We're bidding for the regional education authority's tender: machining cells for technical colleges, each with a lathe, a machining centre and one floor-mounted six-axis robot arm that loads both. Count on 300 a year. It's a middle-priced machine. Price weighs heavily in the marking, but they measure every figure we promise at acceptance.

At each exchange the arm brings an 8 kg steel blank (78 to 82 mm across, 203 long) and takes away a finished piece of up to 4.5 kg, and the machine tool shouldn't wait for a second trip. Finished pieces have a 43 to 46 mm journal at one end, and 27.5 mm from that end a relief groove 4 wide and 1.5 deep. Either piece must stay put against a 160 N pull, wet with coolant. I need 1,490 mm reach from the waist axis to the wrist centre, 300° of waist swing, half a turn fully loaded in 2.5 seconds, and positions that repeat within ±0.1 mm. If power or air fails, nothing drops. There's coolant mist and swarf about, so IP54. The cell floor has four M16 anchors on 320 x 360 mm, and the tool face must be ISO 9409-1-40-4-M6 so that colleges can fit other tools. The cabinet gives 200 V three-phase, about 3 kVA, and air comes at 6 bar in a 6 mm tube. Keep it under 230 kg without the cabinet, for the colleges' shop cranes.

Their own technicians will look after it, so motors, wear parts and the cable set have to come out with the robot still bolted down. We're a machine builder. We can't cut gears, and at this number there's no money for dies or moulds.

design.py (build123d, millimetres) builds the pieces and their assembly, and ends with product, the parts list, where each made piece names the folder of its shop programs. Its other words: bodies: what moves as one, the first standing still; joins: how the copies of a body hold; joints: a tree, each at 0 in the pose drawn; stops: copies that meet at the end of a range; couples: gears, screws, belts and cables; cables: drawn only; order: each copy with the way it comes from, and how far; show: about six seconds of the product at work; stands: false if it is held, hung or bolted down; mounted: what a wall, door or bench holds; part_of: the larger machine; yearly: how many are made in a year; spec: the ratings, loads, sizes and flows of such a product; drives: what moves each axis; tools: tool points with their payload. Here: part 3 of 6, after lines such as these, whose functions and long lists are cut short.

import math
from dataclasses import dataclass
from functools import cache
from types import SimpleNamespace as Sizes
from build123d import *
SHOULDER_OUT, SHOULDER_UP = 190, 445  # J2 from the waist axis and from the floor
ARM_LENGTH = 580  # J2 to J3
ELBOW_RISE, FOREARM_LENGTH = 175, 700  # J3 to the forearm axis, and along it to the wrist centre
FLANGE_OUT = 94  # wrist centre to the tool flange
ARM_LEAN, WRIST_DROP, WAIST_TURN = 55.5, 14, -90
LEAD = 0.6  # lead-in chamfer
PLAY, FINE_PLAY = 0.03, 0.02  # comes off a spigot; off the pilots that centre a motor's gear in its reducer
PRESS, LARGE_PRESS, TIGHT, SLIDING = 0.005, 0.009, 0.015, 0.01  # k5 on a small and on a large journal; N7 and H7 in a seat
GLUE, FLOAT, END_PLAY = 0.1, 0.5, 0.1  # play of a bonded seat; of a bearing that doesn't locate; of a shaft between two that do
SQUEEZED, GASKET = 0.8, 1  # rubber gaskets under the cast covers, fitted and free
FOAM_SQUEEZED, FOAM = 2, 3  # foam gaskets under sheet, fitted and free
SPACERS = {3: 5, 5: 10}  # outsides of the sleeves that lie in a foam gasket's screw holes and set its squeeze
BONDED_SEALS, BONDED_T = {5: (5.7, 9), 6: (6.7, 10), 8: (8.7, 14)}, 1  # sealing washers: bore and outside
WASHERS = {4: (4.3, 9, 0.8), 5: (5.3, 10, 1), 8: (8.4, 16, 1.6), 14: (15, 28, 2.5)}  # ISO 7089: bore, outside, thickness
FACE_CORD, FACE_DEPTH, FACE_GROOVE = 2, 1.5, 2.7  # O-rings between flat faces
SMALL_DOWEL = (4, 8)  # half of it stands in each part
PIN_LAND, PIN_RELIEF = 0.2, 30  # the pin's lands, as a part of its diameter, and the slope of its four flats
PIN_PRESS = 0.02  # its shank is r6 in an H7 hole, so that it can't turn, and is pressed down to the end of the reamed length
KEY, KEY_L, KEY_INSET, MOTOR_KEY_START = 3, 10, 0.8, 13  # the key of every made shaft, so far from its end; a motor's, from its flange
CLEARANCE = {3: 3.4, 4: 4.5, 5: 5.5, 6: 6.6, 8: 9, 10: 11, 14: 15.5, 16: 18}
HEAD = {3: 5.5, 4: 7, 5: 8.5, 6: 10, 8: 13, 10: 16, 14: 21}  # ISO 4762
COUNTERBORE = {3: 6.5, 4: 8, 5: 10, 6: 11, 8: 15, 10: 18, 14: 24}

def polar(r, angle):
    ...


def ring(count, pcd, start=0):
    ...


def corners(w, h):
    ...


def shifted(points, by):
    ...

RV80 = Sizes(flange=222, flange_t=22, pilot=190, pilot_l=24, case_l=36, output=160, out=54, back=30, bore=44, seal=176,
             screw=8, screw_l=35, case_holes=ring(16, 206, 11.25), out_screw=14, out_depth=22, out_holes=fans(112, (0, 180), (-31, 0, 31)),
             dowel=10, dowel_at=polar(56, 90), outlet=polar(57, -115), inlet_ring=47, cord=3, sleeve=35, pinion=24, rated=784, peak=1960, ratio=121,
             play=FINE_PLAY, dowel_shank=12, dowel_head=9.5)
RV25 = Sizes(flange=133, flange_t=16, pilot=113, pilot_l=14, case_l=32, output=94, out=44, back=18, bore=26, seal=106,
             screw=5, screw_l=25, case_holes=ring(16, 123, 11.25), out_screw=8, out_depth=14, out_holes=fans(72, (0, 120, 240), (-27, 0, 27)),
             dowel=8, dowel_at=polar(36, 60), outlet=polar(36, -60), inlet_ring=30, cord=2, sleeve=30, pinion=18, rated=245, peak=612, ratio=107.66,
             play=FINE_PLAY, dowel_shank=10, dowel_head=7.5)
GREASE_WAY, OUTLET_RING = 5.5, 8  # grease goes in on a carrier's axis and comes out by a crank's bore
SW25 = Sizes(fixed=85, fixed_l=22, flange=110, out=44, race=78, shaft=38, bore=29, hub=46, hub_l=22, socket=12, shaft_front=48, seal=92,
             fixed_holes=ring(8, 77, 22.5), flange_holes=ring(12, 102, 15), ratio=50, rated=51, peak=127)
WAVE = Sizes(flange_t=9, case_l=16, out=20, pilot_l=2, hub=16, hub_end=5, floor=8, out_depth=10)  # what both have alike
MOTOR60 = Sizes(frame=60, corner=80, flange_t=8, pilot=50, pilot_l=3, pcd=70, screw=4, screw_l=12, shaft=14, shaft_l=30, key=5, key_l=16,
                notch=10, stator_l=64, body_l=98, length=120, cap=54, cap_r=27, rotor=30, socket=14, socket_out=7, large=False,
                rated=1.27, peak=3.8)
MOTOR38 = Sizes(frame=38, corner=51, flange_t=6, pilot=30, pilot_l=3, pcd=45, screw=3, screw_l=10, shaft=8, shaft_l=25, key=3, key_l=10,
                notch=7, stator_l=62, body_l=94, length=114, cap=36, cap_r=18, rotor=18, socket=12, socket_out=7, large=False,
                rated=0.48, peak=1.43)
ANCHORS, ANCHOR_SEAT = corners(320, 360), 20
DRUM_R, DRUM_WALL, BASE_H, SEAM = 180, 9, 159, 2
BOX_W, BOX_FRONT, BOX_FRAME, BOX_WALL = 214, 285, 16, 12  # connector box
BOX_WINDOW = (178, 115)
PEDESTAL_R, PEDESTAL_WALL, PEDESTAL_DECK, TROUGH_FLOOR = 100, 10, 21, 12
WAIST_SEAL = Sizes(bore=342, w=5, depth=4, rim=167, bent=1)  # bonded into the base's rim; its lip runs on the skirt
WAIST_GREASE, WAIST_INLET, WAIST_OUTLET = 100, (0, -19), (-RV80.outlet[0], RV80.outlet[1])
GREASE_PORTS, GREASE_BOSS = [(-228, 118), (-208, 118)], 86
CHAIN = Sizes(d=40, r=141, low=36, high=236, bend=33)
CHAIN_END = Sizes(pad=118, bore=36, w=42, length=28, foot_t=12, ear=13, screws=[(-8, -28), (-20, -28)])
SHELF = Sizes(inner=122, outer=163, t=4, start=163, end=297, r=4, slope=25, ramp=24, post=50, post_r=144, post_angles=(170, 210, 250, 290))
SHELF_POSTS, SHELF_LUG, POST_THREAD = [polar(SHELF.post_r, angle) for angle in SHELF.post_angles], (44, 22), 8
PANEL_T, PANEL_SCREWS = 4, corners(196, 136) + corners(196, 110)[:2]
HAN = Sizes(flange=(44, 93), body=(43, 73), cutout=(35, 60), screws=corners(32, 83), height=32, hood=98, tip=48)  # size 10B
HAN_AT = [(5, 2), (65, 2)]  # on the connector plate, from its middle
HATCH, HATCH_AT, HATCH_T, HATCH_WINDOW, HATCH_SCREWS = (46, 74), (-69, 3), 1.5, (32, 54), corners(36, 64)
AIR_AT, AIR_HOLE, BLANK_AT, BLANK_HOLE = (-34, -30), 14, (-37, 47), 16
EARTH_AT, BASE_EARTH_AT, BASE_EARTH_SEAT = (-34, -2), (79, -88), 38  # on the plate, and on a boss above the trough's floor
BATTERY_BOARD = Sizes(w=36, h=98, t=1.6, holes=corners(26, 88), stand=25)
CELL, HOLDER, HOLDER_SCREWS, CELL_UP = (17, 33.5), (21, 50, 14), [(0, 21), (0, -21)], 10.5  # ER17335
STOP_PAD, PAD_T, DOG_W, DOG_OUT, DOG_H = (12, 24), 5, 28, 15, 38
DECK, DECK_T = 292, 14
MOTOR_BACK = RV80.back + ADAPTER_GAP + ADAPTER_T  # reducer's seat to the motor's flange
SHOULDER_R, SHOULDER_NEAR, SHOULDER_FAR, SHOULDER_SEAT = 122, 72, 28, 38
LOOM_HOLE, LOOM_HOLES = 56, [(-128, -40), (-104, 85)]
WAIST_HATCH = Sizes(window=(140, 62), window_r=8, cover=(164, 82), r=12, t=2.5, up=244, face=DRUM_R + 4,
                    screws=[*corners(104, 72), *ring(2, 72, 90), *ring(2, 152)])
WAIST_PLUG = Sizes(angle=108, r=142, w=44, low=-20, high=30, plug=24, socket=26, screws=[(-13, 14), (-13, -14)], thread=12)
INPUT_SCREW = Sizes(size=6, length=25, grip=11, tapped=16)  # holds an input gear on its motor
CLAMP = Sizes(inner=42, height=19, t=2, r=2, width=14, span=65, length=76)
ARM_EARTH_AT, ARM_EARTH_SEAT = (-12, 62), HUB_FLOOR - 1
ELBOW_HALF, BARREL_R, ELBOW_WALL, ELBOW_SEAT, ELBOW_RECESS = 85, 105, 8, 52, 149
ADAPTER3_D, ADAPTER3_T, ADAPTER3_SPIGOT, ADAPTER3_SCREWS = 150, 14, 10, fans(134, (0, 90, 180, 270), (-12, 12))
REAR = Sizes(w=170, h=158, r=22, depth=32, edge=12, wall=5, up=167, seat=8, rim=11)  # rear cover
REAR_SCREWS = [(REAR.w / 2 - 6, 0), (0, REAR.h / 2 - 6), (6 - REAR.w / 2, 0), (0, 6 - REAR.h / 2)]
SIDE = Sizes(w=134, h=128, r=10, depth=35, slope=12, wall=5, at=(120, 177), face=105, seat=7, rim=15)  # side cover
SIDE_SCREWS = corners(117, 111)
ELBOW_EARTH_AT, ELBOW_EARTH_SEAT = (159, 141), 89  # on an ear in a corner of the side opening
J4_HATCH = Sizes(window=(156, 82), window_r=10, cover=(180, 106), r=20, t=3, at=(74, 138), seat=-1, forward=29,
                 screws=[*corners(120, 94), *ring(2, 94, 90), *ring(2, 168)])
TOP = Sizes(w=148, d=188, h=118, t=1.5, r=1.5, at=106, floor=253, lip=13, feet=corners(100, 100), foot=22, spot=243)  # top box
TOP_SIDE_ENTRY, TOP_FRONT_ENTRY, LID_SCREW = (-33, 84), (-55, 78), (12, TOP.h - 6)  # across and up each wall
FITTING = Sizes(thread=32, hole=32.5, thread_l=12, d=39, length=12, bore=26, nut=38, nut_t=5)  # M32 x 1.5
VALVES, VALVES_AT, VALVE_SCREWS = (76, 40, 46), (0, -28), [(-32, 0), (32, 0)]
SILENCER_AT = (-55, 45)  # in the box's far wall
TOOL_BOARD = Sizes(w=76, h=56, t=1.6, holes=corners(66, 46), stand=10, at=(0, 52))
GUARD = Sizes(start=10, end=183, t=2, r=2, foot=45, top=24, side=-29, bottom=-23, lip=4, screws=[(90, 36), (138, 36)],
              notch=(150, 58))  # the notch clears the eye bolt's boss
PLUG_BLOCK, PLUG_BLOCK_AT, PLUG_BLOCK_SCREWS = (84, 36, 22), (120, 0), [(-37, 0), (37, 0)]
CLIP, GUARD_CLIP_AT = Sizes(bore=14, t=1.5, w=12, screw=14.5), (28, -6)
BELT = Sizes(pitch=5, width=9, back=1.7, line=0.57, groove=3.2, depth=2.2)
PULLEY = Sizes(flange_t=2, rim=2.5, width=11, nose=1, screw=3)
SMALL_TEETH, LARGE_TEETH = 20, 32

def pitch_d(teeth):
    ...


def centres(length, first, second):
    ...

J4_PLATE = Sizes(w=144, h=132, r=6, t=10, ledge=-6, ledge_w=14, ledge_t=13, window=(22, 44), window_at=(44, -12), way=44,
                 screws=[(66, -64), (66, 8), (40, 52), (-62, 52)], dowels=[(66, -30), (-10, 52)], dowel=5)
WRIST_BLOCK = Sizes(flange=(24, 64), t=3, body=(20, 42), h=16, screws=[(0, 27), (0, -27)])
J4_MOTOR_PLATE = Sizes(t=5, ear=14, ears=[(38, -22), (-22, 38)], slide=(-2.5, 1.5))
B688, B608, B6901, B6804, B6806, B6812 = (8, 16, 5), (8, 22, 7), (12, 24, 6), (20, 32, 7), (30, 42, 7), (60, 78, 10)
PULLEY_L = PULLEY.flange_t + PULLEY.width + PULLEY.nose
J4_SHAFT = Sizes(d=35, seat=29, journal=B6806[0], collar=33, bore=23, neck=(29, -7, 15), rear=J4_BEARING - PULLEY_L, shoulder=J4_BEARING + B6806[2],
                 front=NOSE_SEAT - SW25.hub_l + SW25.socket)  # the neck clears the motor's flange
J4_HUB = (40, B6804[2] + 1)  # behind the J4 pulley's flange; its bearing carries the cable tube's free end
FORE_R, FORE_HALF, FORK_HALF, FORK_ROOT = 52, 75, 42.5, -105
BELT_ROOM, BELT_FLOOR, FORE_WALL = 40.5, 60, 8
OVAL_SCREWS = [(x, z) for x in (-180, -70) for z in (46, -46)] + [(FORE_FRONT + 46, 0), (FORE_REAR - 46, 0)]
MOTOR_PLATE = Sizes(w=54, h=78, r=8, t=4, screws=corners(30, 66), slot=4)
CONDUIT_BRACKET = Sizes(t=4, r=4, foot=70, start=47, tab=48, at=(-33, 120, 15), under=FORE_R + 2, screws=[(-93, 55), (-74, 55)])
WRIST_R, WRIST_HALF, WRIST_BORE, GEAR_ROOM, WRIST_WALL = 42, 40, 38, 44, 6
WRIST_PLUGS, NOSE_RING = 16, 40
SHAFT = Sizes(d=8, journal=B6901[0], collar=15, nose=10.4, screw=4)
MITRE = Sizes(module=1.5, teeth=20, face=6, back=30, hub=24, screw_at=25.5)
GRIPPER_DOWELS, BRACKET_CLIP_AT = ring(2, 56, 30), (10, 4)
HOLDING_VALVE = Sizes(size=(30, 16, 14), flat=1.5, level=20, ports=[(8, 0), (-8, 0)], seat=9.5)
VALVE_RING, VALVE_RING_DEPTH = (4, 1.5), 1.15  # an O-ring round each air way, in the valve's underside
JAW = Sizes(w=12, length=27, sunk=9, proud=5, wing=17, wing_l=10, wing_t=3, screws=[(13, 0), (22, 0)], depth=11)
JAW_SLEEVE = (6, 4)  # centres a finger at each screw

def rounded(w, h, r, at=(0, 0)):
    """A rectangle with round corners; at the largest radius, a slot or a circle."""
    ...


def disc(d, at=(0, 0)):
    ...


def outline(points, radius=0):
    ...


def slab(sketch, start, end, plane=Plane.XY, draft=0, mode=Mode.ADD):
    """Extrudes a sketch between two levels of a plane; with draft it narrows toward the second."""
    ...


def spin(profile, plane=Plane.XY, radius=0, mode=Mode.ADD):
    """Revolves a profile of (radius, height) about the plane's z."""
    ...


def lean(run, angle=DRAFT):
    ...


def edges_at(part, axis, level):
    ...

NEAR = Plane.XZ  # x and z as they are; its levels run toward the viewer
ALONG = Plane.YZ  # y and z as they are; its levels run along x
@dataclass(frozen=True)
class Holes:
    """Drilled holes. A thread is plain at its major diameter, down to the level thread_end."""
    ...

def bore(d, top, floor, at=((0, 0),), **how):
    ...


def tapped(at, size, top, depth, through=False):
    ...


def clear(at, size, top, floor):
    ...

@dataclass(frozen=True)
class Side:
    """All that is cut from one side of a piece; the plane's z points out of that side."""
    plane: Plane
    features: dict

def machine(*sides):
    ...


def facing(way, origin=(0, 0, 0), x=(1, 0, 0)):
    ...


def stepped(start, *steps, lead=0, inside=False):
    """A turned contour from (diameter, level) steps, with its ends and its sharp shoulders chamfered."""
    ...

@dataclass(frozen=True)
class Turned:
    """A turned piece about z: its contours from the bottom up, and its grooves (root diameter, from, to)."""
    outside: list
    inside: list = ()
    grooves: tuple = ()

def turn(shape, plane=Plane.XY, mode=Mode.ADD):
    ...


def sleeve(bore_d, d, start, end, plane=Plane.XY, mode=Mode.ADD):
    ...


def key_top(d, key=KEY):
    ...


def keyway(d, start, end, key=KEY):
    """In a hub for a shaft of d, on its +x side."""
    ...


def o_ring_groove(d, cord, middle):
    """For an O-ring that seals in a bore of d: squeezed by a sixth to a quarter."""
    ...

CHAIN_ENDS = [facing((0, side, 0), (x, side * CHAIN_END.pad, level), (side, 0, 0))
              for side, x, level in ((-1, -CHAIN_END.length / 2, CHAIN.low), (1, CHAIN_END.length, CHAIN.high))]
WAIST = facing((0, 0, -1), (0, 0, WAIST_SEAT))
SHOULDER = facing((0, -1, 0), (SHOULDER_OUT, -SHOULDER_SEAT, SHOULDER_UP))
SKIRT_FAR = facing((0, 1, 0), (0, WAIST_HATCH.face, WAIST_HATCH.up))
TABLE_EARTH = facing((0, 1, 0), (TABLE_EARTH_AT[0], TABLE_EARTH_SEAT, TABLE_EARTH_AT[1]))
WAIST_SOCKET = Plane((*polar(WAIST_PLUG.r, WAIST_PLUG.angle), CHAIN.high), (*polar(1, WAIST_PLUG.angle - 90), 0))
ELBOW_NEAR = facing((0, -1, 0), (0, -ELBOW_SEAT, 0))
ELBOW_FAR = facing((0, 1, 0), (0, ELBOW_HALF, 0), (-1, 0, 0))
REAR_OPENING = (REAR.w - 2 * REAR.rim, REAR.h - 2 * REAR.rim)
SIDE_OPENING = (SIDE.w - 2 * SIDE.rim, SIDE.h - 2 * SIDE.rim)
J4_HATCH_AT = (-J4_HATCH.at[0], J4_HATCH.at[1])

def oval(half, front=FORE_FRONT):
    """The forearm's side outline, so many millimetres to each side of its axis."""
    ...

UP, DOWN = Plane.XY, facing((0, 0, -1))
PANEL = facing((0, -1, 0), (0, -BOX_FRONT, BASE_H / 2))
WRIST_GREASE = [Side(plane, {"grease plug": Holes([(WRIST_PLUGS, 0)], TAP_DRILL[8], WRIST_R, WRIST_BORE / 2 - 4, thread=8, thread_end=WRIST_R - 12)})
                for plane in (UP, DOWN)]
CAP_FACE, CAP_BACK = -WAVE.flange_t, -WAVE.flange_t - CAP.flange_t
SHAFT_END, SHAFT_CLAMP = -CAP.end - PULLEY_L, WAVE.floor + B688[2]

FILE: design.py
def pulley_sizes(teeth, shaft, key, nose, hub=None):
    """The flange lies on z = 0; the nose at the other end bears on a shoulder or a bearing's inner ring. A hub holds a bearing.
    A key carries the torque, and a set screw on the key keeps the pulley in its place."""
    d, top = pitch_d(teeth) - 2 * BELT.line, PULLEY.flange_t + PULLEY.width
    start, behind, within = (-hub[1], [(hub[0], 0)], [(B6804[1] - TIGHT, B6804[2] - hub[1])]) if hub else (0, [], [])
    shape = Turned(stepped(start, *behind, (round(d + 2 * PULLEY.rim), PULLEY.flange_t), (d, top), (nose, PULLEY_L)),
                   stepped(start, *within, (shaft + (0.03 if hub else 0.02), PULLEY_L), lead=0.3, inside=True))
    return Sizes(teeth=teeth, d=d, root=d / 2 - BELT.depth, shaft=shaft, key=key, shape=shape, screw_at=PULLEY.flange_t + PULLEY.width / 2)


WRIST_PULLEY = pulley_sizes(SMALL_TEETH, SHAFT.d, KEY, SHAFT.nose)
J4_MOTOR_PULLEY = pulley_sizes(SMALL_TEETH, MOTOR60.shaft, MOTOR60.key, 22)
J4_PULLEY = pulley_sizes(LARGE_TEETH, J4_SHAFT.seat, KEY, J4_SHAFT.collar, J4_HUB)


def pulley(p):
    with BuildSketch() as grooves:
        with PolarLocations(p.root + BELT.groove, p.teeth):
            SlotOverall(2 * BELT.groove, BELT.groove)
    with BuildPart() as wheel:
        turn(p.shape)
        extrude(Pos(0, 0, PULLEY.flange_t) * grooves.sketch, PULLEY_L, dir=(0, 0, 1), mode=Mode.SUBTRACT)
        keyway(p.shaft, p.shape.outside[0][1], PULLEY_L, p.key)
        slab(disc(PULLEY.screw, (0, p.screw_at)), 0, p.d, ALONG, mode=Mode.SUBTRACT)
    return wheel.part


def make_wrist_pulley():
    return pulley(WRIST_PULLEY)


def make_j4_motor_pulley():
    return pulley(J4_MOTOR_PULLEY)


def make_j4_pulley():
    return pulley(J4_PULLEY)


# ================================================================ sheet pieces


def pierced(shape, *openings):
    """A flat outline less its openings: (diameter or sketch, places)."""
    with BuildSketch() as blank:
        add(shape)
        for opening, places in openings:
            with Locations(*places):
                add(opening if isinstance(opening, Sketch) else disc(opening), mode=Mode.SUBTRACT)
    return blank.sketch


def plate(blank, t, *sides):
    with BuildPart() as sheet:
        slab(blank, 0, t)
        machine(*sides)
    return sheet.part


STANDOFF_HOLE, CLINCH_HOLE = 4.2, 5.4
HAN_SCREWS = [p for at in HAN_AT for p in shifted(HAN.screws, at)]
BATTERY_POSTS = shifted(BATTERY_BOARD.holes, HATCH_AT)
PANEL_TAPS = Side(UP, {"connector screws": tapped(HAN_SCREWS, 4, PANEL_T, PANEL_T, True),
                       "battery cover screws": tapped(shifted(HATCH_SCREWS, HATCH_AT), 3, PANEL_T, PANEL_T, True),
                       "earth screw": tapped([EARTH_AT], 5, PANEL_T, PANEL_T, True)})


def connector_plate_blank():
    return pierced(rounded(BOX_W, BASE_H - 2, 2), (CLEARANCE[5], PANEL_SCREWS), (rounded(*HAN.cutout, 2), HAN_AT),
                   (rounded(*HATCH_WINDOW, 3), [HATCH_AT]), (AIR_HOLE + 0.2, [AIR_AT]), (BLANK_HOLE, [BLANK_AT]), (STANDOFF_HOLE, BATTERY_POSTS))


def make_connector_plate():
    return plate(connector_plate_blank(), PANEL_T, PANEL_TAPS)


def battery_cover_blank():
    return pierced(rounded(*HATCH, 3), (CLEARANCE[3], HATCH_SCREWS + HOLDER_SCREWS))


def make_battery_cover():
    return plate(battery_cover_blank(), HATCH_T)


MOTOR_PLATE_TAPS = Side(UP, {"motor screws": tapped(ring(4, MOTOR38.pcd, 45), MOTOR38.screw, MOTOR_PLATE.t, MOTOR_PLATE.t, True)})


def motor_plate_blank():
    m = MOTOR_PLATE
    return pierced(rounded(m.w, m.h, m.r), (MOTOR38.pilot + 0.2, [(0, 0)]),
                   (rounded(CLEARANCE[4] + m.slot, CLEARANCE[4], CLEARANCE[4] / 2), m.screws))


def make_motor_plate():
    return plate(motor_plate_blank(), MOTOR_PLATE.t, MOTOR_PLATE_TAPS)


J4_MOTOR_TAPS = Side(UP, {name: tapped(at, size, J4_MOTOR_PLATE.t, J4_MOTOR_PLATE.t, True) for name, at, size in (
    ("motor screws", ring(4, MOTOR60.pcd, 45), MOTOR60.screw), ("clamp screws", J4_MOTOR_PLATE.ears, 5))})


def j4_motor_plate_blank():
    ear = J4_MOTOR_PLATE.ear
    with BuildSketch() as plan:
        add(motor_section(MOTOR60, False))
        (x, y), (u, v) = J4_MOTOR_PLATE.ears
        add([rounded(2 * ear, ear, ear / 2, (x - ear / 2, y)), rounded(ear, 2 * ear, ear / 2, (u, v - ear / 2))])
    return pierced(plan.sketch, (MOTOR60.pilot + 0.2, [(0, 0)]))


def make_j4_motor_plate():
    return plate(j4_motor_plate_blank(), J4_MOTOR_PLATE.t, J4_MOTOR_TAPS)


def hatch_blank(hatch):
    return pierced(rounded(*hatch.cover, hatch.r), (CLEARANCE[4], hatch.screws))


def hatch_gasket_blank(hatch):
    return pierced(hatch_blank(hatch), (rounded(*hatch.window, hatch.window_r), [(0, 0)]))


def make_waist_hatch():
    return plate(hatch_blank(WAIST_HATCH), WAIST_HATCH.t)


def make_waist_hatch_gasket():
    return plate(hatch_gasket_blank(WAIST_HATCH), GASKET)


def make_j4_hatch():
    return plate(hatch_blank(J4_HATCH), J4_HATCH.t)


def make_j4_hatch_gasket():
    return plate(hatch_gasket_blank(J4_HATCH), GASKET)


def oval_gasket_blank():
    return pierced(oval(FORE_R - 0.5), (oval(BELT_ROOM, 0), [(0, 0)]), (CLEARANCE[4], OVAL_SCREWS))


def rear_gasket_blank():
    return pierced(rounded(REAR.w - 1, REAR.h - 1, REAR.r), (rounded(*REAR_OPENING, 12), [(0, 0)]), (CLEARANCE[5], REAR_SCREWS))


def side_gasket_blank():
    return pierced(rounded(SIDE.w - 1, SIDE.h - 1, SIDE.r), (rounded(*SIDE_OPENING, 16), [(0, 0)]), (CLEARANCE[5], SIDE_SCREWS))


def panel_gasket_blank():
    return pierced(rounded(BOX_W - 1, BASE_H - 3, 2), (rounded(*BOX_WINDOW, 12), [(0, 0)]), (SPACERS[5], PANEL_SCREWS))


def battery_gasket_blank():
    return pierced(rounded(*HATCH, 3), (rounded(*HATCH_WINDOW, 3), [(0, 0)]), (SPACERS[3], HATCH_SCREWS))


def lid_gasket_blank():
    return pierced(rounded(LID.w - 2 * TOP.t, LID.d - 2 * TOP.t, 1), (rounded(TOP.w - 20, TOP.d - 20, 5), [(0, 0)]))


def stop_pad_blank():
    return rounded(*STOP_PAD, 1)


def make_oval_gasket():
    return plate(oval_gasket_blank(), GASKET)


def make_rear_gasket():
    return plate(rear_gasket_blank(), GASKET)


def make_side_gasket():
    return plate(side_gasket_blank(), GASKET)


def make_panel_gasket():
    return plate(panel_gasket_blank(), FOAM)


def make_battery_gasket():
    return plate(battery_gasket_blank(), FOAM)


def make_lid_gasket():
    return plate(lid_gasket_blank(), FOAM)


def make_stop_pad():
    return plate(stop_pad_blank(), PAD_T)


def bent(points, t, r):
    """The section of a strip that is bent square, from the corners of its middle line."""
    with BuildSketch() as section:
        with BuildLine():
            FilletPolyline(*points, radius=r + t / 2)
        trace(line_width=t)
    return section.sketch


def make_loom_clamp():
    c = CLAMP
    half, low, high = (c.inner + c.t) / 2, c.t / 2, c.height + c.t / 2
    with BuildPart() as clamp:
        extrude(ALONG * bent([(-c.length / 2, low), (-half, low), (-half, high), (half, high), (half, low), (c.length / 2, low)], c.t, c.r),
                c.width / 2, both=True, dir=(1, 0, 0))
        with Locations((0, c.span / 2), (0, -c.span / 2)):
            Cylinder(CLEARANCE[5] / 2, 4 * c.t, mode=Mode.SUBTRACT)
    return clamp.part


SHELF_SINK = 9.4  # the screws' heads lie just under the face that the chain glides on
SHELF_HOLES = Side(UP, {"screw holes": Holes(SHELF_POSTS, CLEARANCE[4], SHELF.t, 0, True, sink=SHELF_SINK)})
# At each end of the shelf: x runs on past that end, y is up, and the levels run along its edge.
SHELF_ENDS = [Plane((*polar(r, angle), 0), (*polar(way, angle + 90), 0), (*polar(way, angle), 0))
              for angle, way, r in ((SHELF.start, -1, SHELF.outer), (SHELF.end, 1, SHELF.inner))]


def shelf_sector():
    s = SHELF
    with BuildSketch() as sector:
        add(outline([(0, 0), *(polar(2 * s.outer, angle) for angle in (s.start, (s.start + s.end) / 2, s.end))]))
        Circle(s.outer, mode=Mode.INTERSECT)
        Circle(s.inner, mode=Mode.SUBTRACT)
    return sector.sketch


def make_chain_shelf():
    s = SHELF
    with BuildSketch() as ramp:
        with BuildLine():
            knee = CenterArc((0, -s.r), s.r + s.t / 2, 90, -s.slope)
            PolarLine(knee @ 1, s.ramp, -s.slope)
        trace(line_width=s.t)
    with BuildPart() as shelf:
        slab(shelf_sector(), 0, s.t)
        for end in SHELF_ENDS:
            extrude(end * ramp.sketch, s.outer - s.inner, dir=end.z_dir)
        machine(SHELF_HOLES)
    return shelf.part


GUARD_WALL = ELBOW_HALF - ELBOW_WALL - GUARD.t / 2
GUARD_NUTS = shifted(PLUG_BLOCK_SCREWS, PLUG_BLOCK_AT) + shifted([(0, CLIP.screw)], GUARD_CLIP_AT)


def make_shaft_guard():
    g = GUARD
    section = bent([(GUARD_WALL, g.foot), (GUARD_WALL, g.top), (g.side, g.top), (g.side, g.bottom), (g.lip, g.bottom)], g.t, g.r)
    with BuildPart() as guard:
        extrude(ALONG.offset(g.start) * section, g.end - g.start, dir=(1, 0, 0))
        slab(outline([g.notch, (g.end + 1, g.notch[1]), (g.end + 1, ELBOW_HALF), (g.notch[0], ELBOW_HALF)]), 0, g.foot + 1, mode=Mode.SUBTRACT)
        for d, places, level in ((CLEARANCE[4], g.screws, -GUARD_WALL), (CLINCH_HOLE, GUARD_NUTS, -g.side)):
            for at in places:
                slab(disc(d, at), level - g.t, level + g.t, NEAR, mode=Mode.SUBTRACT)
    return guard.part


def make_conduit_bracket():
    """z = 0 is the top of its foot, and x = 0 the face of the tab that the conduit comes to."""
    b = CONDUIT_BRACKET
    root, end, up = b.at[1] - b.tab / 2, b.at[1] + b.tab / 2, b.under + b.at[2]
    with BuildPart() as bracket:
        slab(outline([(-b.foot, b.start), (-b.foot / 2, b.start), (-b.r, root - 10), (-b.r, end), (-b.foot, end)]), -b.t, 0)
        extrude(NEAR.offset(-root) * bent([(-b.foot, -b.t / 2), (b.t / 2, -b.t / 2), (b.t / 2, up + b.tab / 2)], b.t, b.r), b.tab, dir=(0, 1, 0))
        slab(disc(FITTING.hole, (b.at[1], up)), -1, b.t + 1, ALONG, mode=Mode.SUBTRACT)
        with Locations(*shifted(b.screws, (-b.at[0], 0))):
            Cylinder(CLEARANCE[5] / 2, 4 * b.t, mode=Mode.SUBTRACT)
    return bracket.part


CORNER_GAP = 0.2  # at the corners of box and lid; the maker welds these seams and their reliefs shut before coating


def tray(w, d, h):
    """A floor on z = 0 with four walls bent up, w x d x h outside."""
    t, r = TOP.t, TOP.r
    for plane, across, along in ((NEAR, w, d), (ALONG, d, w)):
        half = (across - t) / 2
        extrude(plane * bent([(-half, h), (-half, t / 2), (half, t / 2), (half, h)], t, r), along / 2 - t - r, both=True, dir=plane.z_dir)
        for side in (1, -1):
            slab(rounded(t, h - t - r - 1, 0, (side * half, (h + t + r + 1) / 2)), t + CORNER_GAP - along / 2, along / 2 - t - CORNER_GAP, plane)


TOP_POSTS, VALVE_NUTS = shifted(TOOL_BOARD.holes, TOOL_BOARD.at), shifted(VALVE_SCREWS, VALVES_AT)
TOP_FLOOR_HOLES = [(CLEARANCE[5], TOP.feet), (STANDOFF_HOLE, TOP_POSTS), (CLINCH_HOLE, VALVE_NUTS)]
LID = Sizes(w=TOP.w + 2 * TOP.t + 1, d=TOP.d + 2 * TOP.t + 0.8, h=TOP.lip + TOP.t)


def make_top_box():
    with BuildPart() as box:
        tray(TOP.w, TOP.d, TOP.h)
        for d, places in TOP_FLOOR_HOLES:
            with Locations(*places):
                Cylinder(d / 2, 4 * TOP.t, mode=Mode.SUBTRACT)
        slab(disc(FITTING.hole, TOP_SIDE_ENTRY), 0, TOP.d, NEAR, mode=Mode.SUBTRACT)
        slab(disc(FITTING.hole, TOP_FRONT_ENTRY), 0, TOP.w, ALONG, mode=Mode.SUBTRACT)
        slab(disc(AIR_HOLE + 0.2, SILENCER_AT), 0, -TOP.d, NEAR, mode=Mode.SUBTRACT)
        slab(disc(CLINCH_HOLE, LID_SCREW), -TOP.d, TOP.d, NEAR, mode=Mode.SUBTRACT)
    return box.part


LID_TOP = TOP.h + FOAM_SQUEEZED + TOP.t
LID_HOLE = (LID_SCREW[0], LID_TOP - LID_SCREW[1])


def make_top_lid():
    with BuildPart() as lid:
        tray(LID.w, LID.d, LID.h)
        slab(disc(CLEARANCE[4], LID_HOLE), -LID.d, LID.d, NEAR, mode=Mode.SUBTRACT)
    return lid.part


BOARD_HOLE = 3.2


def make_battery_board():
    return plate(pierced(rounded(BATTERY_BOARD.w, BATTERY_BOARD.h, 0), (BOARD_HOLE, BATTERY_BOARD.holes)), BATTERY_BOARD.t)


def make_tool_board():
    return plate(pierced(rounded(TOOL_BOARD.w, TOOL_BOARD.h, 0), (BOARD_HOLE, TOOL_BOARD.holes)), TOOL_BOARD.t)


# ================================================================ bought parts


@cache
def cap_screw(size, length):  # ISO 4762
    with BuildPart() as screw:
        turn(Turned([(size / 2 - 0.5, -length), (size / 2, 0.5 - length), (size / 2, 0), (HEAD[size] / 2, 0), (HEAD[size] / 2, 0.9 * size),
                     (0.45 * HEAD[size], size)]))
        hex_socket(0.8 * size, size, 0.55 * size)
    return screw.part


def hexagon(flats):
    with BuildSketch() as shape:
        RegularPolygon(flats / 2, 6, major_radius=False)
    return shape.sketch


def hex_socket(flats, top, depth):
    slab(hexagon(flats), top - depth, top + 1, mode=Mode.SUBTRACT)


@cache
def button_screw(size, length):  # ISO 7380
    with BuildPart() as screw:
        turn(Turned([(size / 2 - 0.4, -length), (size / 2, 0.4 - length), (size / 2, 0), (0.95 * size, 0), (0.95 * size, 0.08 * size),
                     (0.8 * size, 0.3 * size), (0.4 * size, 0.55 * size)]))
        hex_socket(0.6 * size, 0.55 * size, 0.3 * size)
    return screw.part

@cache
def set_screw(size, length):  # ISO 4026
    with BuildPart() as screw:
        turn(Turned([(0.38 * size, -length), (size / 2, 0.12 * size - length), (size / 2, 0)]))
        hex_socket(size / 2, 0, size / 2)
    return screw.part


SUNK_HEAD = 2.24  # times the thread


def sunk_screw(size, length):  # ISO 10642
    r = SUNK_HEAD * size / 2
    with BuildPart() as screw:
        turn(Turned([(size / 2 - 0.4, -length), (size / 2, 0.4 - length), (size / 2, size / 2 - r), (r, 0)]))
        hex_socket(0.6 * size, 0, 0.4 * size)
    return screw.part


def parallel_key():  # DIN 6885 A
    with BuildPart() as key:
        slab(rounded(KEY_L, KEY, KEY / 2), 0, KEY)
    return key.part


def shelf_post():
    with BuildPart() as post:
        slab(hexagon(7), 0, SHELF.post)
        sleeve(0, 4, -POST_THREAD, 0)
        sleeve(0, 4, SHELF.post - POST_THREAD, SHELF.post, mode=Mode.SUBTRACT)
    return post.part


@cache
def anchor_bolt():  # M16, drawn down to the floor that it is set in
    with BuildPart() as bolt:
        slab(hexagon(24), 0, 10)
        spin([(0, 0), (12, 0), (14, 1.6), (14, 8.4), (12, 10), (0, 10)], mode=Mode.INTERSECT)
        sleeve(0, 16, -ANCHOR_SEAT, 0)
    return bolt.part


@cache
def dowel(d, length):  # ISO 2338
    with BuildPart() as pin:
        turn(Turned(stepped(0, (d, length), lead=d / 10)))
    return pin.part


@cache
def diamond_pin(d, head, shank):
    """Its round shank is pressed in. Its head, from z = 0, slides into a bought part, and bears there on two lands that face along y."""
    r = (d - PLAY) / 2
    wide = PIN_LAND * d / 2 + lean(math.sqrt(r**2 - (PIN_LAND * d / 2) ** 2), PIN_RELIEF)
    long = lean(wide, 90 - PIN_RELIEF)
    with BuildPart() as pin:
        slab(outline([(wide, 0), (0, long), (-wide, 0), (0, -long)]), 0, head)
        slab(rounded(2 * d, 2 * d, 0), head, head + shank)
        turn(Turned(stepped(0, (2 * r, head), (d + PIN_PRESS, head + shank), lead=d / 10)), mode=Mode.INTERSECT)
    return pin.part


@cache
def bush(bore_d, *steps):
    """A round part with a plain bore, from z = steps[0] up."""
    with BuildPart() as part:
        turn(Turned(stepped(*steps), stepped(steps[0], (bore_d, steps[-1][1]), inside=True) if bore_d else ()))
    return part.part


def race(bearing):
    """The inner ring's outside, and the groove in it that the balls run in: its root, start and end."""
    d, outside, width = bearing
    return d + 0.32 * (outside - d), (d + 0.2 * (outside - d), 0.3 * width, 0.7 * width)


@cache
def inner_ring(bearing):
    (d, _, width), (shoulder, groove) = bearing, race(bearing)
    with BuildPart() as part:
        turn(Turned(stepped(0, (shoulder, width)), stepped(0, (d, width), inside=True), (groove,)))
    return part.part


@cache
def outer_ring(bearing):
    """Shields and balls are drawn in one with it"""
    (d, outside, width), (shoulder, (root, start, end)) = bearing, race(bearing)
    shield, land = shoulder + 0.4, outside - (shoulder - d)
    with BuildPart() as part:
        turn(Turned(stepped(0, (outside, width)),
                    stepped(0, (land, 0.3), (shield, start + 0.05), (root + 0.1, end - 0.05), (shield, width - 0.3), (land, width), inside=True)))
    return part.part


@cache
def lip_seal(seal, grip=0, press=0):
    """It is drawn free: its lip so much inside the shaft, its rubber rim so much over its seat."""
    shaft, outside, width = seal
    r, rim = shaft / 2, (outside + press) / 2
    web, lip = min(1.5, (rim - r) / 4), r - (grip or (rim - r) / 8)
    with BuildPart() as part:
        spin([(r + 0.3, 0), (rim, 0), (rim, width), (rim - web, width), (rim - web, web), (r + web, web), (r + web, 0.95 * width), (lip, 0.7 * width),
              (r + 0.3, 0.4 * width)])
    return part.part


@cache
def o_ring(bore_d, cord):
    with BuildPart() as part:
        Torus((bore_d + cord) / 2, cord / 2)
    return part.part


def pilot_ring(d, cord):
    """The O-ring that seals in a bore of d; it lies on the root of its groove."""
    return o_ring(o_ring_groove(d, cord, 0)[0], cord)


def bonded_seal(size):
    return bush(BONDED_SEALS[size][0], 0, (BONDED_SEALS[size][1], BONDED_T))


def washer(size):  # ISO 7089
    return bush(WASHERS[size][0], 0, WASHERS[size][1:])


def spacer(size):
    return bush(size + 0.3, 0, (SPACERS[size], FOAM_SQUEEZED))


RIB = Sizes(pitch=8, gap=4, depth=3, band=6)


def motor_section(m, notched=True):
    with BuildSketch() as section:
        Rectangle(m.frame, m.frame)
        if notched:
            for at in corners(m.frame, m.frame):
                add(rounded(2 * m.notch, 2 * m.notch, 0.5 * m.notch, at), mode=Mode.SUBTRACT)
        else:
            Circle(m.corner / 2, mode=Mode.INTERSECT)
    return section.sketch


def ribbed_section(m):
    """The large motors have cooling ribs on the three sides that bear no socket."""
    count = int((m.frame - 2 * m.notch - 4) / RIB.pitch)
    with BuildSketch() as section:
        add(motor_section(m))
        for angle in (-90, 0, 90) if m.large else ():
            add([Rot(0, 0, angle) * rounded(2 * RIB.depth, RIB.gap, 0, (m.frame / 2, RIB.pitch * (k - (count - 1) / 2))) for k in range(count)],
                mode=Mode.SUBTRACT)
    return section.sketch


def power_level(m):
    return -(m.stator_l + m.body_l) / 2


def encoder_level(m):
    return -(m.body_l + m.length) / 2


def motor_stator(m):
    with BuildPart() as stator:
        slab(motor_section(m, False), -m.flange_t, 0)
        slab(ribbed_section(m), -m.stator_l, -m.flange_t)
        sleeve(0, m.pilot - FINE_PLAY, 0, m.pilot_l)
        sleeve(0, m.shaft + 0.1, -m.stator_l, m.pilot_l, mode=Mode.SUBTRACT)
        sleeve(0, m.rotor + 1, -m.stator_l, -m.flange_t - 4, mode=Mode.SUBTRACT)
        for at in ring(4, m.pcd, 45):
            slab(disc(CLEARANCE[m.screw], at), -m.flange_t, 0, mode=Mode.SUBTRACT)
    return stator.part


SOCKET_L, POWER_SOCKET, ENCODER_SOCKET = 12, 30, 24  # threads of the round motor sockets


def motor_brake(m):
    face, level = m.frame / 2 + m.socket_out, power_level(m)
    with BuildPart() as brake:
        slab(ribbed_section(m), RIB.band - m.body_l, -m.stator_l)
        slab(motor_section(m), -m.body_l, RIB.band - m.body_l)
        slab(rounded(m.socket, m.socket, m.socket / 10, (0, level)), 0, -face, ALONG)
        if m.large:
            slab(disc(POWER_SOCKET, (0, level)), -face, -face - SOCKET_L, ALONG)
        sleeve(0, m.shaft + 0.1, -m.body_l, -m.stator_l, mode=Mode.SUBTRACT)
        sleeve(0, m.rotor + 1, power_level(m) - 3, power_level(m) + 3, mode=Mode.SUBTRACT)
    return brake.part


def encoder_face(m):
    return m.cap / 2 + 0.8 * m.socket_out


def motor_encoder(m):
    level, side = encoder_level(m), min(m.socket, m.length - m.body_l - 6)
    with BuildPart() as encoder:
        slab(rounded(m.cap, m.cap, m.cap_r), -m.length, -m.body_l)
        fillet(edges_at(encoder, Axis.Z, -m.length), m.cap / 25)
        slab(rounded(side, side, side / 10, (0, level)), 0, -encoder_face(m), ALONG)
        if m.large:
            slab(disc(ENCODER_SOCKET, (0, level)), -encoder_face(m), -encoder_face(m) - SOCKET_L, ALONG)
        sleeve(0, m.rotor + 1, level - 2, -m.body_l, mode=Mode.SUBTRACT)
    return encoder.part


def motor_rotor(m):
    with BuildPart() as rotor:
        turn(Turned(stepped(encoder_level(m), (m.rotor, encoder_level(m) + 2), (m.shaft, power_level(m) - 2.9), (m.rotor, power_level(m) + 2.9),
                            (m.shaft, 3 - m.stator_l), (m.rotor, -m.flange_t - 6), (m.shaft, m.shaft_l), lead=0.4)))
        slab(rounded(m.key, m.key_l, m.key / 2, (0, MOTOR_KEY_START + m.key_l / 2)), 0, key_top(m.shaft, m.key), ALONG)
        if m.large:
            sleeve(0, INPUT_SCREW.size, m.shaft_l - INPUT_SCREW.tapped, m.shaft_l, mode=Mode.SUBTRACT)
    return rotor.part


def motor_parts(m):
    return Sizes(stator=motor_stator(m), brake=motor_brake(m), encoder=motor_encoder(m), rotor=motor_rotor(m))


PLUG = Sizes(reach=52, tail=34)


@cache
def motor_plug(thread):
    """An angled round plug; z = 0 is the socket's shoulder, and the cable leaves along +x."""
    d = thread + 8
    with BuildPart() as plug:
        turn(Turned(stepped(0, (d + 2, 16), (d - 4, 22), (d, 34), (d - 4, PLUG.reach), lead=1)))
        with Locations((0, 0, PLUG.reach)):
            Sphere(d / 2 - 1, rotation=(0, 0, 90))
        turn(Turned(stepped(0, (d - 4, 20), (d, PLUG.tail), lead=1)), facing((1, 0, 0), (0, 0, PLUG.reach), (0, 1, 0)))
        sleeve(0, thread, 0, SOCKET_L + 0.5, mode=Mode.SUBTRACT)
    return plug.part


def cycloid_bearing_levels(rv):
    return (4 - rv.pilot_l, rv.case_l - 20)


def cycloid_case(rv):
    back, front = cycloid_bearing_levels(rv)
    with BuildPart() as case:
        turn(Turned(stepped(-rv.pilot_l, (rv.pilot - rv.play, 0), (rv.flange, rv.flange_t), (rv.pilot, rv.case_l), lead=LEAD),
                    stepped(-rv.pilot_l, (rv.output + 1, back), (rv.seal - 2, back + 10), (rv.output + 1, front), (rv.seal - 2, front + 10),
                            (rv.output + 1, rv.case_l - 8), (rv.seal, rv.case_l), inside=True),
                    (o_ring_groove(rv.pilot, rv.cord, -rv.pilot_l / 2),)))
        machine(Side(UP, {"screw holes": clear(rv.case_holes, rv.screw, rv.flange_t, 0)}))
    return case.part


def cycloid_bearing(rv):
    return bush(rv.output + 0.05, 0, (rv.seal - 2, 10))


def cycloid_carrier(rv):
    with BuildPart() as carrier:
        turn(Turned(stepped(-rv.back, (rv.output - rv.play, rv.out), lead=LEAD),
                    stepped(-rv.back, (rv.sleeve + 1, 12), (rv.pinion + 1, rv.out - 6), (rv.bore, rv.out), inside=True)))
        for at in rv.out_holes:
            slab(disc(rv.out_screw, at), rv.out - rv.out_depth, rv.out, mode=Mode.SUBTRACT)
        slab(disc(rv.dowel, rv.dowel_at), rv.out - rv.dowel, rv.out, mode=Mode.SUBTRACT)
        slab(disc(GREASE_WAY, rv.outlet), -rv.back, rv.out, mode=Mode.SUBTRACT)
    return carrier.part


def cycloid_input(rv, m, motor_back):
    """The input gear, bored and keyed for its motor."""
    start, tip = m.pilot_l + 2 - motor_back, m.shaft_l - motor_back
    with BuildPart() as gear:
        turn(Turned(stepped(start, (rv.sleeve, 10), (rv.pinion, rv.out - 8), lead=LEAD)))
        sleeve(0, m.shaft + 0.02, start, tip, mode=Mode.SUBTRACT)
        keyway(m.shaft, start, tip, m.key)
        sleeve(0, CLEARANCE[INPUT_SCREW.size], tip, rv.out, mode=Mode.SUBTRACT)
        sleeve(0, COUNTERBORE[INPUT_SCREW.size], tip + INPUT_SCREW.grip, rv.out, mode=Mode.SUBTRACT)
    return gear.part


def hollow_wave_parts():
    s = SW25
    with BuildPart() as fixed:  # circular spline and inner ring
        turn(Turned(stepped(0, (s.fixed - PLAY, s.fixed_l - 0.5), (s.race, s.out - 8), lead=0.4),
                    stepped(0, (s.hub + 1, 3), (62, s.out - 8), inside=True)))
        for at in s.fixed_holes:
            slab(disc(4, at), 0, 10, mode=Mode.SUBTRACT)
    with BuildPart() as flange:  # flexspline and outer ring
        turn(Turned(stepped(s.fixed_l, (s.flange - PLAY, s.out), lead=0.4),
                    stepped(s.fixed_l, (s.seal, s.out - 8), (s.race + 2, s.out - 7), (s.shaft + 0.1, s.out), inside=True)))
        sleeve(60.5, 61.5, 5, s.out - 7)
        machine(Side(UP, {"screw holes": clear(s.flange_holes, 4, s.out, s.fixed_l)}))
    with BuildPart() as generator:
        turn(Turned(stepped(-s.hub_l, (s.hub, 4), (60, 14), (s.shaft, s.shaft_front)),
                    stepped(-s.hub_l, (J4_SHAFT.d + 0.02, s.socket - s.hub_l), (s.bore, s.shaft_front), inside=True)))
        keyway(J4_SHAFT.d, -s.hub_l, s.socket - s.hub_l)
        slab(disc(4, (0, 6 - s.hub_l)), 0, s.hub, ALONG, mode=Mode.SUBTRACT)
    return Sizes(fixed=fixed.part, flange=flange.part, generator=generator.part, rollers=bush(s.race + 0.05, s.fixed_l + 5, (s.seal, s.out - 8)),
                 seal=lip_seal((s.race, s.seal, 4.5)))


def wave_parts(s):
    w = WAVE
    with BuildPart() as case:  # circular spline and outer ring
        turn(Turned(stepped(CAP_FACE - w.pilot_l, (s.pilot - PLAY, CAP_FACE), (s.flange, 0), (s.case - PLAY, w.case_l), lead=0.4),
                    stepped(CAP_FACE - w.pilot_l, (s.output + 0.2, 3), (s.seal + 4, 11), (s.output + 1, w.case_l - 4), (s.seal, w.case_l),
                            inside=True)))
        machine(Side(UP, {"screw holes": clear(s.case_holes, s.screw, 0, CAP_FACE)}))
    with BuildPart() as generator:
        turn(Turned(stepped(CAP_FACE, (s.generator, -2), (w.hub, w.hub_end)), stepped(CAP_FACE, (SHAFT.d, w.hub_end), inside=True)))
        keyway(SHAFT.d, CAP_FACE, w.hub_end)
    with BuildPart() as output:  # flexspline and output flange, with the seat of the input shaft's front bearing
        turn(Turned(stepped(CAP_FACE, (s.output - PLAY, w.out), lead=0.4)))
        turn(Turned(stepped(CAP_FACE, (s.generator + 0.2, w.floor), (B688[1] + SLIDING, SHAFT_CLAMP + END_PLAY), (12, w.out - 3))), mode=Mode.SUBTRACT)
        for d, depth, places in ((s.out_screw, w.out_depth, s.out_holes), (SMALL_DOWEL[0], SMALL_DOWEL[1] / 2, s.dowels)):
            for at in places:
                slab(disc(d, at), w.out - depth, w.out, mode=Mode.SUBTRACT)
    return Sizes(case=case.part, generator=generator.part, output=output.part, rollers=bush(s.output + 0.02, 3, (s.seal + 4, 11)),
                 seal=lip_seal((s.output, s.seal, 4)))


def mitre_gear():
    """z = 0 is the apex of the pitch cone."""
    m, r = MITRE.module, MITRE.module * MITRE.teeth / 2
    cone = r * math.sqrt(2)
    base, toe = cone * math.cos(math.radians(20)), 1 - MITRE.face / cone
    involute = lambda radius: math.tan(a := math.acos(min(base / radius, 1))) - a
    half = lambda radius: (math.pi * m / 2 - 0.1) / (2 * cone) + involute(cone) - involute(radius)
    flank = [(radius * math.cos(half(radius)) - cone, radius * math.sin(half(radius)))
             for radius in (cone + m * k for k in (-1.5, -0.8, -0.4, 0, 0.5, 1))]
    heel = [Vector(r + u / math.sqrt(2), v, r - u / math.sqrt(2)) for u, v in flank + [(u, -v) for u, v in flank[::-1]]]
    tooth = Solid.make_loft([Wire.make_polygon([p * k for p in heel]) for k in (toe, 1)], ruled=True)
    root = (r - 1.25 * m / math.sqrt(2), r + 1.25 * m / math.sqrt(2))
    with BuildPart() as gear:
        spin([(SHAFT.d / 2 + 0.01, toe * root[1] + 1), (toe * root[0] - 1, toe * root[1] + 1), (toe * root[0], toe * root[1]), root,
              (MITRE.hub / 2, sum(root) - MITRE.hub / 2), (MITRE.hub / 2, MITRE.back), (SHAFT.d / 2 + 0.01, MITRE.back)])
        add([Rot(0, 0, (k + 0.25) * 360 / MITRE.teeth) * tooth for k in range(MITRE.teeth)])
        keyway(SHAFT.d, 0, MITRE.back)
        slab(disc(PULLEY.screw, (0, MITRE.screw_at)), 0, MITRE.hub, ALONG, mode=Mode.SUBTRACT)
    return gear.part


def belt(length, first, second):
    """From a pulley on the origin to one on +x; it is drawn down to the tips of their teeth."""
    a, b, span = pitch_d(first) / 2 - BELT.line, pitch_d(second) / 2 - BELT.line, centres(length, first, second)
    angle = math.degrees(math.acos((a - b) / span))
    with BuildSketch() as band:
        for grown, mode in ((BELT.back, Mode.ADD), (0, Mode.SUBTRACT)):
            with BuildLine():
                p, q = polar(a + grown, angle), shifted([polar(b + grown, angle)], (span, 0))[0]
                Line(p, q)
                ThreePointArc(q, (span + b + grown, 0), (q[0], -q[1]))
                Line((q[0], -q[1]), (p[0], -p[1]))
                ThreePointArc((p[0], -p[1]), (-a - grown, 0), p)
            make_face(mode=mode)
        for k in range(2, int(span / BELT.pitch) - 2):
            x, y = polar(a, angle)
            x, y = x + (k + 0.5) * BELT.pitch * math.sin(math.radians(angle)), y - (k + 0.5) * BELT.pitch * math.cos(math.radians(angle))
            if math.hypot(x, y) > a + 2 and math.hypot(x - span, y) > b + 2:
                with Locations((x, y), (x, -y)):
                    Circle(1.5)
    with BuildPart() as part:
        slab(band.sketch, -BELT.width / 2, BELT.width / 2)
    return part.part


def connector_housing():
    with BuildPart() as housing:
        slab(rounded(*HAN.flange, 4), 0, 4)
        slab(rounded(HAN.body[0] - 3, HAN.body[1], 5), 4, HAN.height)
        slab(rounded(HAN.cutout[0] - 1, HAN.cutout[1] - 2, 2), -14, 0)
        machine(Side(UP, {"screw holes": clear(HAN.screws, 4, 4, 0)}))
    return housing.part


HOOD_END, GLAND_END = HAN.height + HAN.hood, HAN.height + HAN.hood + 84


def connector_hood():
    with BuildPart() as hood:
        loft([Pos(0, 0, z) * rounded(HAN.body[0], h, 5) for z, h in ((HAN.height, HAN.body[1]), (HAN.height + 30, HAN.body[1]), (HOOD_END, HAN.tip))],
             ruled=True)
        fillet(edges_at(hood, Axis.Z, HOOD_END), 2)
    return hood.part


def connector_levers():
    with BuildPart() as levers:
        slab(rounded(HAN.body[0] + 5, HAN.body[1] + 9, 5), HAN.height - 6, HAN.height + 14)
        slab(rounded(*HAN.body, 5), HAN.height, HAN.height + 14, mode=Mode.SUBTRACT)
        slab(rounded(HAN.body[0] - 3, HAN.body[1], 5), HAN.height - 6, HAN.height, mode=Mode.SUBTRACT)
        slab(rounded(2 * HAN.body[0], HAN.body[1] - 20, 0), HAN.height + 2, HAN.height + 14, mode=Mode.SUBTRACT)
    return levers.part


def connector_gland():
    with BuildPart() as gland:
        turn(Turned(stepped(HOOD_END, (34, HOOD_END + 6), (40, HOOD_END + 28), (32, HOOD_END + 38), (25, GLAND_END - 10), (36, GLAND_END), lead=1.5)))
    return gland.part


def hex_nut(thread, flats, t):
    with BuildPart() as nut:
        slab(hexagon(flats), 0, t)
        sleeve(0, thread, 0, t, mode=Mode.SUBTRACT)
    return nut.part


def air_fitting():
    with BuildPart() as fitting:
        slab(hexagon(17), 0, 5)
        turn(Turned(stepped(-16, (AIR_HOLE, 0), (15, 14))))
        turn(Turned(stepped(-16, (4.5, 2), (10.1, 5), (11.1, 9), (10.1, 14))), mode=Mode.SUBTRACT)
    return fitting.part


def air_collar():
    with BuildPart() as collar:
        spin([(3, 6.5), (5, 6.5), (5.5, 9), (5, 9), (5, 14), (7.5, 14), (7.5, 20), (3, 20)])
    return collar.part


def silencer():
    """Its sintered cap stands outside the wall; the exhaust tube is pushed into its other end."""
    with BuildPart() as part:
        slab(hexagon(17), 0, 4)
        turn(Turned(stepped(-16, (AIR_HOLE, 0), (13, 16))))
        sleeve(0, 6, -16, 12, mode=Mode.SUBTRACT)
    return part.part


def ring_terminal():
    with BuildPart() as terminal:
        sleeve(WASHERS[5][0], 10, 0, LUG_SHEET)
        slab(rounded(4, 11, 0, (0, 9.5)), 0, LUG_SHEET)
    return terminal.part


LUG_SHEET = 1  # an earth lug, and the serrated washer that bites into the metal under it


def waist_seal():
    """z = 0 is the base's rim; the lip is drawn free, so far into the skirt as that bends it."""
    r, w, tip = (WAIST_SEAL.bore + GLUE) / 2, WAIST_SEAL.w - GLUE, SEAM + WAIST_SEAL.bent
    with BuildPart() as seal:
        spin([(r, -WAIST_SEAL.depth), (r + w, -WAIST_SEAL.depth), (r + w, 0), (r + w / 2, 0.2), (r + w + 2, tip - 1), (r + w + 1.4, tip), (r, 0.8)])
    return seal.part


CHAIN_EYE = CHAIN.r - CHAIN_END.pad


def chain_end_parts():
    """The chain leaves along +x. The lines are laid into the body, and the cap's comb grips each of them."""
    c = CHAIN_END
    plan, eye = rounded(c.length, c.w, 0, (-c.length / 2, 0)), disc(c.bore, (0, CHAIN_EYE))
    with BuildPart() as body:
        slab(plan, 0, CHAIN_EYE)
        slab(rounded(c.length, c.w / 2 + c.ear, 3, (-c.length / 2, -(c.w / 2 + c.ear) / 2)), 0, c.foot_t)
        slab(eye, -c.length, 0, ALONG, mode=Mode.SUBTRACT)
        machine(Side(UP, {"screw holes": clear(c.screws, 5, c.foot_t, 0)}))
    with BuildPart() as cap:
        slab(plan, CHAIN_EYE, CHAIN_EYE + c.w / 2)
        fillet(cap.edges().filter_by(Axis.X).group_by(Axis.Z)[-1], c.w / 4)
        slab(eye, -c.length, 0, ALONG, mode=Mode.SUBTRACT)
    return Sizes(body=body.part, cap=cap.part)


SOCKET_TOP = DECK - DECK_T - CHAIN.high


def waist_plug_parts():
    """The plug's collar enters the socket, and latches there."""
    w = WAIST_PLUG
    face = lambda inset: rounded(w.w - 2 * inset, w.high - w.low - 2 * inset, 5 - inset, (0, (w.high + w.low) / 2))
    with BuildPart() as plug:
        slab(face(0), 0, w.plug, ALONG)
        slab(face(2.1), -6, 0, ALONG)
    with BuildPart() as socket:
        slab(face(0), -w.socket, 0, ALONG)
        slab(rounded(w.socket - 10, w.w - 6, 3, (-w.socket / 2, 0)), w.high - 4, SOCKET_TOP)
        slab(face(2), -6, 0, ALONG, mode=Mode.SUBTRACT)
        for at in w.screws:
            slab(disc(5, at), SOCKET_TOP - w.thread, SOCKET_TOP, mode=Mode.SUBTRACT)
    return Sizes(plug=plug.part, socket=socket.part)


def wrist_plug_block():
    b = WRIST_BLOCK
    with BuildPart() as unit:
        add(block((*b.flange, b.t), 4, b.screws, CLEARANCE[4]))
        slab(rounded(*b.body, b.body[0] / 2), -J4_PLATE.t, b.h)
    return unit.part


MEMBRANE, GROMMET_LIP = 4, 2


def deck_grommet(ways):
    """z = 0 is the deck; its membrane closes round each line."""
    with BuildPart() as grommet:
        turn(Turned(stepped(-DECK_T - GROMMET_LIP, (LOOM_HOLE + 2, -DECK_T), (LOOM_HOLE, 0), (LOOM_HOLE + 8, GROMMET_LIP))))
        sleeve(0, LOOM_HOLE - 5, -DECK_T - GROMMET_LIP, GROMMET_LIP - MEMBRANE, mode=Mode.SUBTRACT)
        for d, at in ways.values():
            slab(disc(d, at), -MEMBRANE, GROMMET_LIP, mode=Mode.SUBTRACT)
    return grommet.part


def conduit_fitting(f):
    return bush(f.bore, -f.thread_l, (f.thread, 0), (f.d, f.length))


def sealing_insert(f, ways):
    """It shuts a fitting round the lines."""
    with BuildPart() as insert:
        turn(Turned(stepped(-f.thread_l - 2, (f.bore + 3, -f.thread_l), (f.bore, -2))))
        for d, at in ways:
            slab(disc(d, at), -f.thread_l - 2, 0, mode=Mode.SUBTRACT)
    return insert.part


CLIP_UP = CLIP.bore / 2 + CLIP.t


def cable_clip():
    """The lines run along x."""
    with BuildPart() as clip:
        slab(rounded(CLIP.w, CLIP.screw + 5, 0, (0, (CLIP.screw + 5) / 2)), 0, 2 * CLIP.t)
        slab(disc(2 * CLIP_UP - 0.2, (0, CLIP_UP)), -CLIP.w / 2, CLIP.w / 2, ALONG)
        slab(disc(CLIP.bore, (0, CLIP_UP)), -CLIP.w / 2, CLIP.w / 2, ALONG, mode=Mode.SUBTRACT)
        machine(Side(UP, {"screw hole": clear([(0, CLIP.screw)], 4, 2 * CLIP.t, 0)}))
    return clip.part


UNION = Sizes(thread=10, length=13)


def grease_union():
    with BuildPart() as union:
        turn(Turned(stepped(-UNION.thread, (8, 0), (7, UNION.length))))
        slab(hexagon(10), 0, 5)
        sleeve(0, 4, -UNION.thread, UNION.length, mode=Mode.SUBTRACT)
    return union.part


def eye_bolt():  # DIN 580 M12
    with BuildPart() as bolt:
        turn(Turned([(6, -20), (6, 0), (15, 0), (15, 4), (9, 10)]))
        with Locations((0, 0, 26)):
            Torus(21, 6, rotation=(0, 90, 0))
    return bolt.part


def block(size, r, screws, hole):
    """A boxy bought unit on z = 0, with its screw holes."""
    with BuildPart() as unit:
        slab(rounded(size[0], size[1], r), 0, size[2])
        for at in screws:
            slab(disc(hole, at), 0, size[2], mode=Mode.SUBTRACT)
    return unit.part


def cell_holder():
    """The cell snaps in between its two walls."""
    with BuildPart() as holder:
        add(block(HOLDER, 2, HOLDER_SCREWS, 3))
        slab(disc(CELL[0] + 0.1, (0, CELL_UP)), -CELL[1] / 2, CELL[1] / 2, NEAR, mode=Mode.SUBTRACT)
    return holder.part


MANIFOLD_T, VALVE, VALVE_PLACES, SWITCH_AT = 16, (18, 70), [(-11, -8), (11, -8)], (29, 13)


def valve_block():
    with BuildPart() as valves:
        add(block((*VALVES[:2], MANIFOLD_T), 1, VALVE_SCREWS, CLEARANCE[4]))
        for at in VALVE_PLACES:
            slab(rounded(*VALVE, 1, at), MANIFOLD_T, VALVES[2])
        slab(rounded(12, 12, 1, SWITCH_AT), MANIFOLD_T, VALVES[2])
    return valves.part


def gripper_body(g):
    """z = 0 is its mounting face; the jaws run in three T-slots."""
    floor, r, travel = g.h - JAW.sunk, g.d / 2, g.stroke * g.wedge
    with BuildPart() as body:
        sleeve(0, g.d, 0, g.h)
        chamfer(edges_at(body, Axis.Z, g.h), 1)
        for k in range(3):
            slot = Plane.XY.rotated((0, 0, 60 + 120 * k))
            slab(rounded(r, JAW.w + 0.1, 0, (r / 2 + 7.5, 0)), floor, g.h, slot, mode=Mode.SUBTRACT)
            slab(rounded(JAW.wing_l + travel, JAW.wing + 0.1, 0, (g.jaw_in + 3 + (JAW.wing_l + travel) / 2, 0)), floor, floor + JAW.wing_t + 0.1,
                 slot, mode=Mode.SUBTRACT)
            slab(rounded(4, 4.5, 0, (r, 0)), 0, g.h, Plane.XY.rotated((0, 0, 30 + 120 * k)), mode=Mode.SUBTRACT)
        machine(Side(UP, {"screw holes": clear(ring(3, g.pcd, 0), g.screw, g.h, 0),
                          "screw heads": bore(HEAD[g.screw] + 1, g.h, GRIPPER_HEADS, ring(3, g.pcd, 0))}))
        turn(Turned(stepped(PISTON_FLOOR, (g.piston + 0.1, PISTON_ROOF), (2 * g.jaw_in - 0.9, g.h - 2))), mode=Mode.SUBTRACT)
        for at in GRIPPER_DOWELS:
            slab(disc(SMALL_DOWEL[0], at), 0, SMALL_DOWEL[1] / 2, mode=Mode.SUBTRACT)
        ports = valve_seat(g)
        slab(rounded(HOLDING_VALVE.size[0] + 1, g.d / 2, 0), 0, HOLDING_VALVE.flat + 1, ports, mode=Mode.SUBTRACT)
        sleeve(0, 4, -VALVE_THREAD, 0, ports, Mode.SUBTRACT)
        for at in HOLDING_VALVE.ports:
            slab(disc(AIR_WAY, at), g.piston / 2 - r - 1, 0, ports, mode=Mode.SUBTRACT)
    return body.part


GRIPPER_HEADS, PISTON_FLOOR, PISTON_ROOF, AIR_WAY, VALVE_THREAD, PORT_THREAD = 37, 11, 29, 2.5, 7.5, 5


def valve_seat(g):
    """The flat on a gripper's side that both its air ways end in."""
    return facing((*polar(1, g.ports), 0), (*polar(g.d / 2 - HOLDING_VALVE.flat, g.ports), HOLDING_VALVE.level), (0, 0, -1))


def holding_valve():
    v = HOLDING_VALVE
    with BuildPart() as valve:
        add(block(v.size, 2, [(0, 0)], CLEARANCE[4]))
        sleeve(0, COUNTERBORE[4] - 0.5, v.seat, v.size[2], mode=Mode.SUBTRACT)
        for at in v.ports:
            slab(disc(5, at), v.size[2] - PORT_THREAD, v.size[2], mode=Mode.SUBTRACT)
            slab(disc(AIR_WAY, at), 0, v.size[2], mode=Mode.SUBTRACT)
            slab(disc(VALVE_RING[0] + 2 * VALVE_RING[1], at), 0, VALVE_RING_DEPTH, mode=Mode.SUBTRACT)
    return valve.part


def gripper_piston(g):
    """It stands at the top of its bore while the jaws are shut."""
    return bush(0, PISTON_FLOOR + g.stroke, (g.piston, PISTON_ROOF), (2 * g.jaw_in - 1, g.h - 3))


@cache
def gripper_jaw():
    """x = 0 is its inner end, z = 0 its top."""
    bottom = 0.05 - JAW.sunk - JAW.proud
    with BuildPart() as jaw:
        slab(rounded(JAW.length, JAW.w, 0, (JAW.length / 2, 0)), bottom, 0)
        slab(rounded(JAW.wing_l, JAW.wing, 0, (3 + JAW.wing_l / 2, 0)), bottom, bottom + JAW.wing_t)
        for at in JAW.screws:
            slab(disc(4, at), -JAW.depth, 0, mode=Mode.SUBTRACT)
            slab(disc(JAW_SLEEVE[0], at), -JAW_SLEEVE[1] / 2, 0, mode=Mode.SUBTRACT)
    return jaw.part


def port_fitting():
    with BuildPart() as fitting:
        turn(Turned(stepped(-4, (5, 0), (7, 16))))
        slab(hexagon(9), 0, 7)
        sleeve(0, AIR_WAY, -4, 16, mode=Mode.SUBTRACT)
    return fitting.part


# ================================================================ where the links stand

LEANING = Vector(-math.sin(math.radians(ARM_LEAN)), 0, math.cos(math.radians(ARM_LEAN)))
J2_AT = Vector(SHOULDER_OUT, 0, SHOULDER_UP)
FLOOR = Location()
ARM = Location(Plane(J2_AT, LEANING, (0, -1, 0)))
ELBOW = Location(J2_AT + LEANING * ARM_LENGTH)
FORE = ELBOW * Pos(FOREARM_LENGTH, 0, ELBOW_RISE)
WRIST = FORE * Rot(0, WRIST_DROP, 0)
TOOL = WRIST * facing((1, 0, 0), (FLANGE_OUT, 0, 0), (0, 0, -1)).location
FLIP = Rot(180, 0, 0)
RADIAL = Rot(0, 90, 0)  # turns a screw's head toward +x

PLATE = PANEL.location * Pos(0, 0, FOAM_SQUEEZED)
PLATE_FACE = PLATE * Pos(0, 0, PANEL_T)
HATCH_SEAT = PLATE_FACE * Pos(*HATCH_AT)
HATCH_PLACE = HATCH_SEAT * Pos(0, 0, FOAM_SQUEEZED)
EARTHS = [PLATE * Pos(*EARTH_AT) * Rot(0, 180, 0), Pos(*BASE_EARTH_AT, BASE_EARTH_SEAT) * Rot(0, 0, 180),
          ARM * Pos(*ARM_EARTH_AT, ARM_EARTH_SEAT) * Rot(0, 0, 180), TABLE_EARTH.location * Rot(0, 0, 90),
          ELBOW * NEAR.location * Pos(*ELBOW_EARTH_AT, ELBOW_EARTH_SEAT) * Rot(0, 0, 45)]
CHAIN_PLACES, SHELF_PLACE, SOCKET_PLACE = [end.location for end in CHAIN_ENDS], Pos(0, 0, BASE_H + SHELF.post), WAIST_SOCKET.location
HATCHES = [(SKIRT_FAR.location * Pos(0, 0, SQUEEZED), WAIST_HATCH), (ELBOW * ELBOW_FAR.location * Pos(*J4_HATCH_AT, J4_HATCH.seat + SQUEEZED), J4_HATCH)]
J1, J2 = WAIST.location, SHOULDER.location
J1_CARRIER, J2_CARRIER, J3_CARRIER = J1 * Rot(0, 0, 180), ARM * Pos(0, 0, SHOULDER_SEAT), ARM * Pos(ARM_LENGTH, 0, ELBOW_SEAT)

CARRIERS = [(J1_CARRIER, RV80), (J2_CARRIER, RV80), (J3_CARRIER, RV25)]
FACE_RINGS = [place * Pos(0, 0, rv.out + FACE_DEPTH / 2) for place, rv in CARRIERS]
GREASE_UNIONS = [*(NEAR.location * Pos(x, WAIST_GREASE, PEDESTAL_R + 1) for x, _ in (WAIST_INLET, WAIST_OUTLET)),
                 *(ALONG.location * Pos(*at, GREASE_BOSS) * FLIP for at in GREASE_PORTS)]
WAIST_PLUGS = [ALONG.location * Pos(*at, BOX_W / 2) for at in GREASE_PORTS]
WRIST_PLUG_PLACES = [WRIST * side.plane.location * Pos(WRIST_PLUGS, 0, WRIST_R) for side in WRIST_GREASE]
J3 = ELBOW * ELBOW_NEAR.location
J3_MOTOR_BACK = ELBOW_SEAT + ELBOW_HALF + ADAPTER3_T
MAIN_ADAPTERS = [J1 * Pos(0, 0, -MOTOR_BACK), J2 * Pos(0, 0, -MOTOR_BACK)]
MAIN_MOTORS = [MAIN_ADAPTERS[0], MAIN_ADAPTERS[1] * Rot(0, 0, 90)]
MAIN_INPUTS = [motor * Pos(0, 0, MOTOR_BACK) for motor in MAIN_MOTORS]
J3_ADAPTER = J3 * Pos(0, 0, -J3_MOTOR_BACK)
J3_MOTOR = J3_ADAPTER * Rot(0, 0, 180)
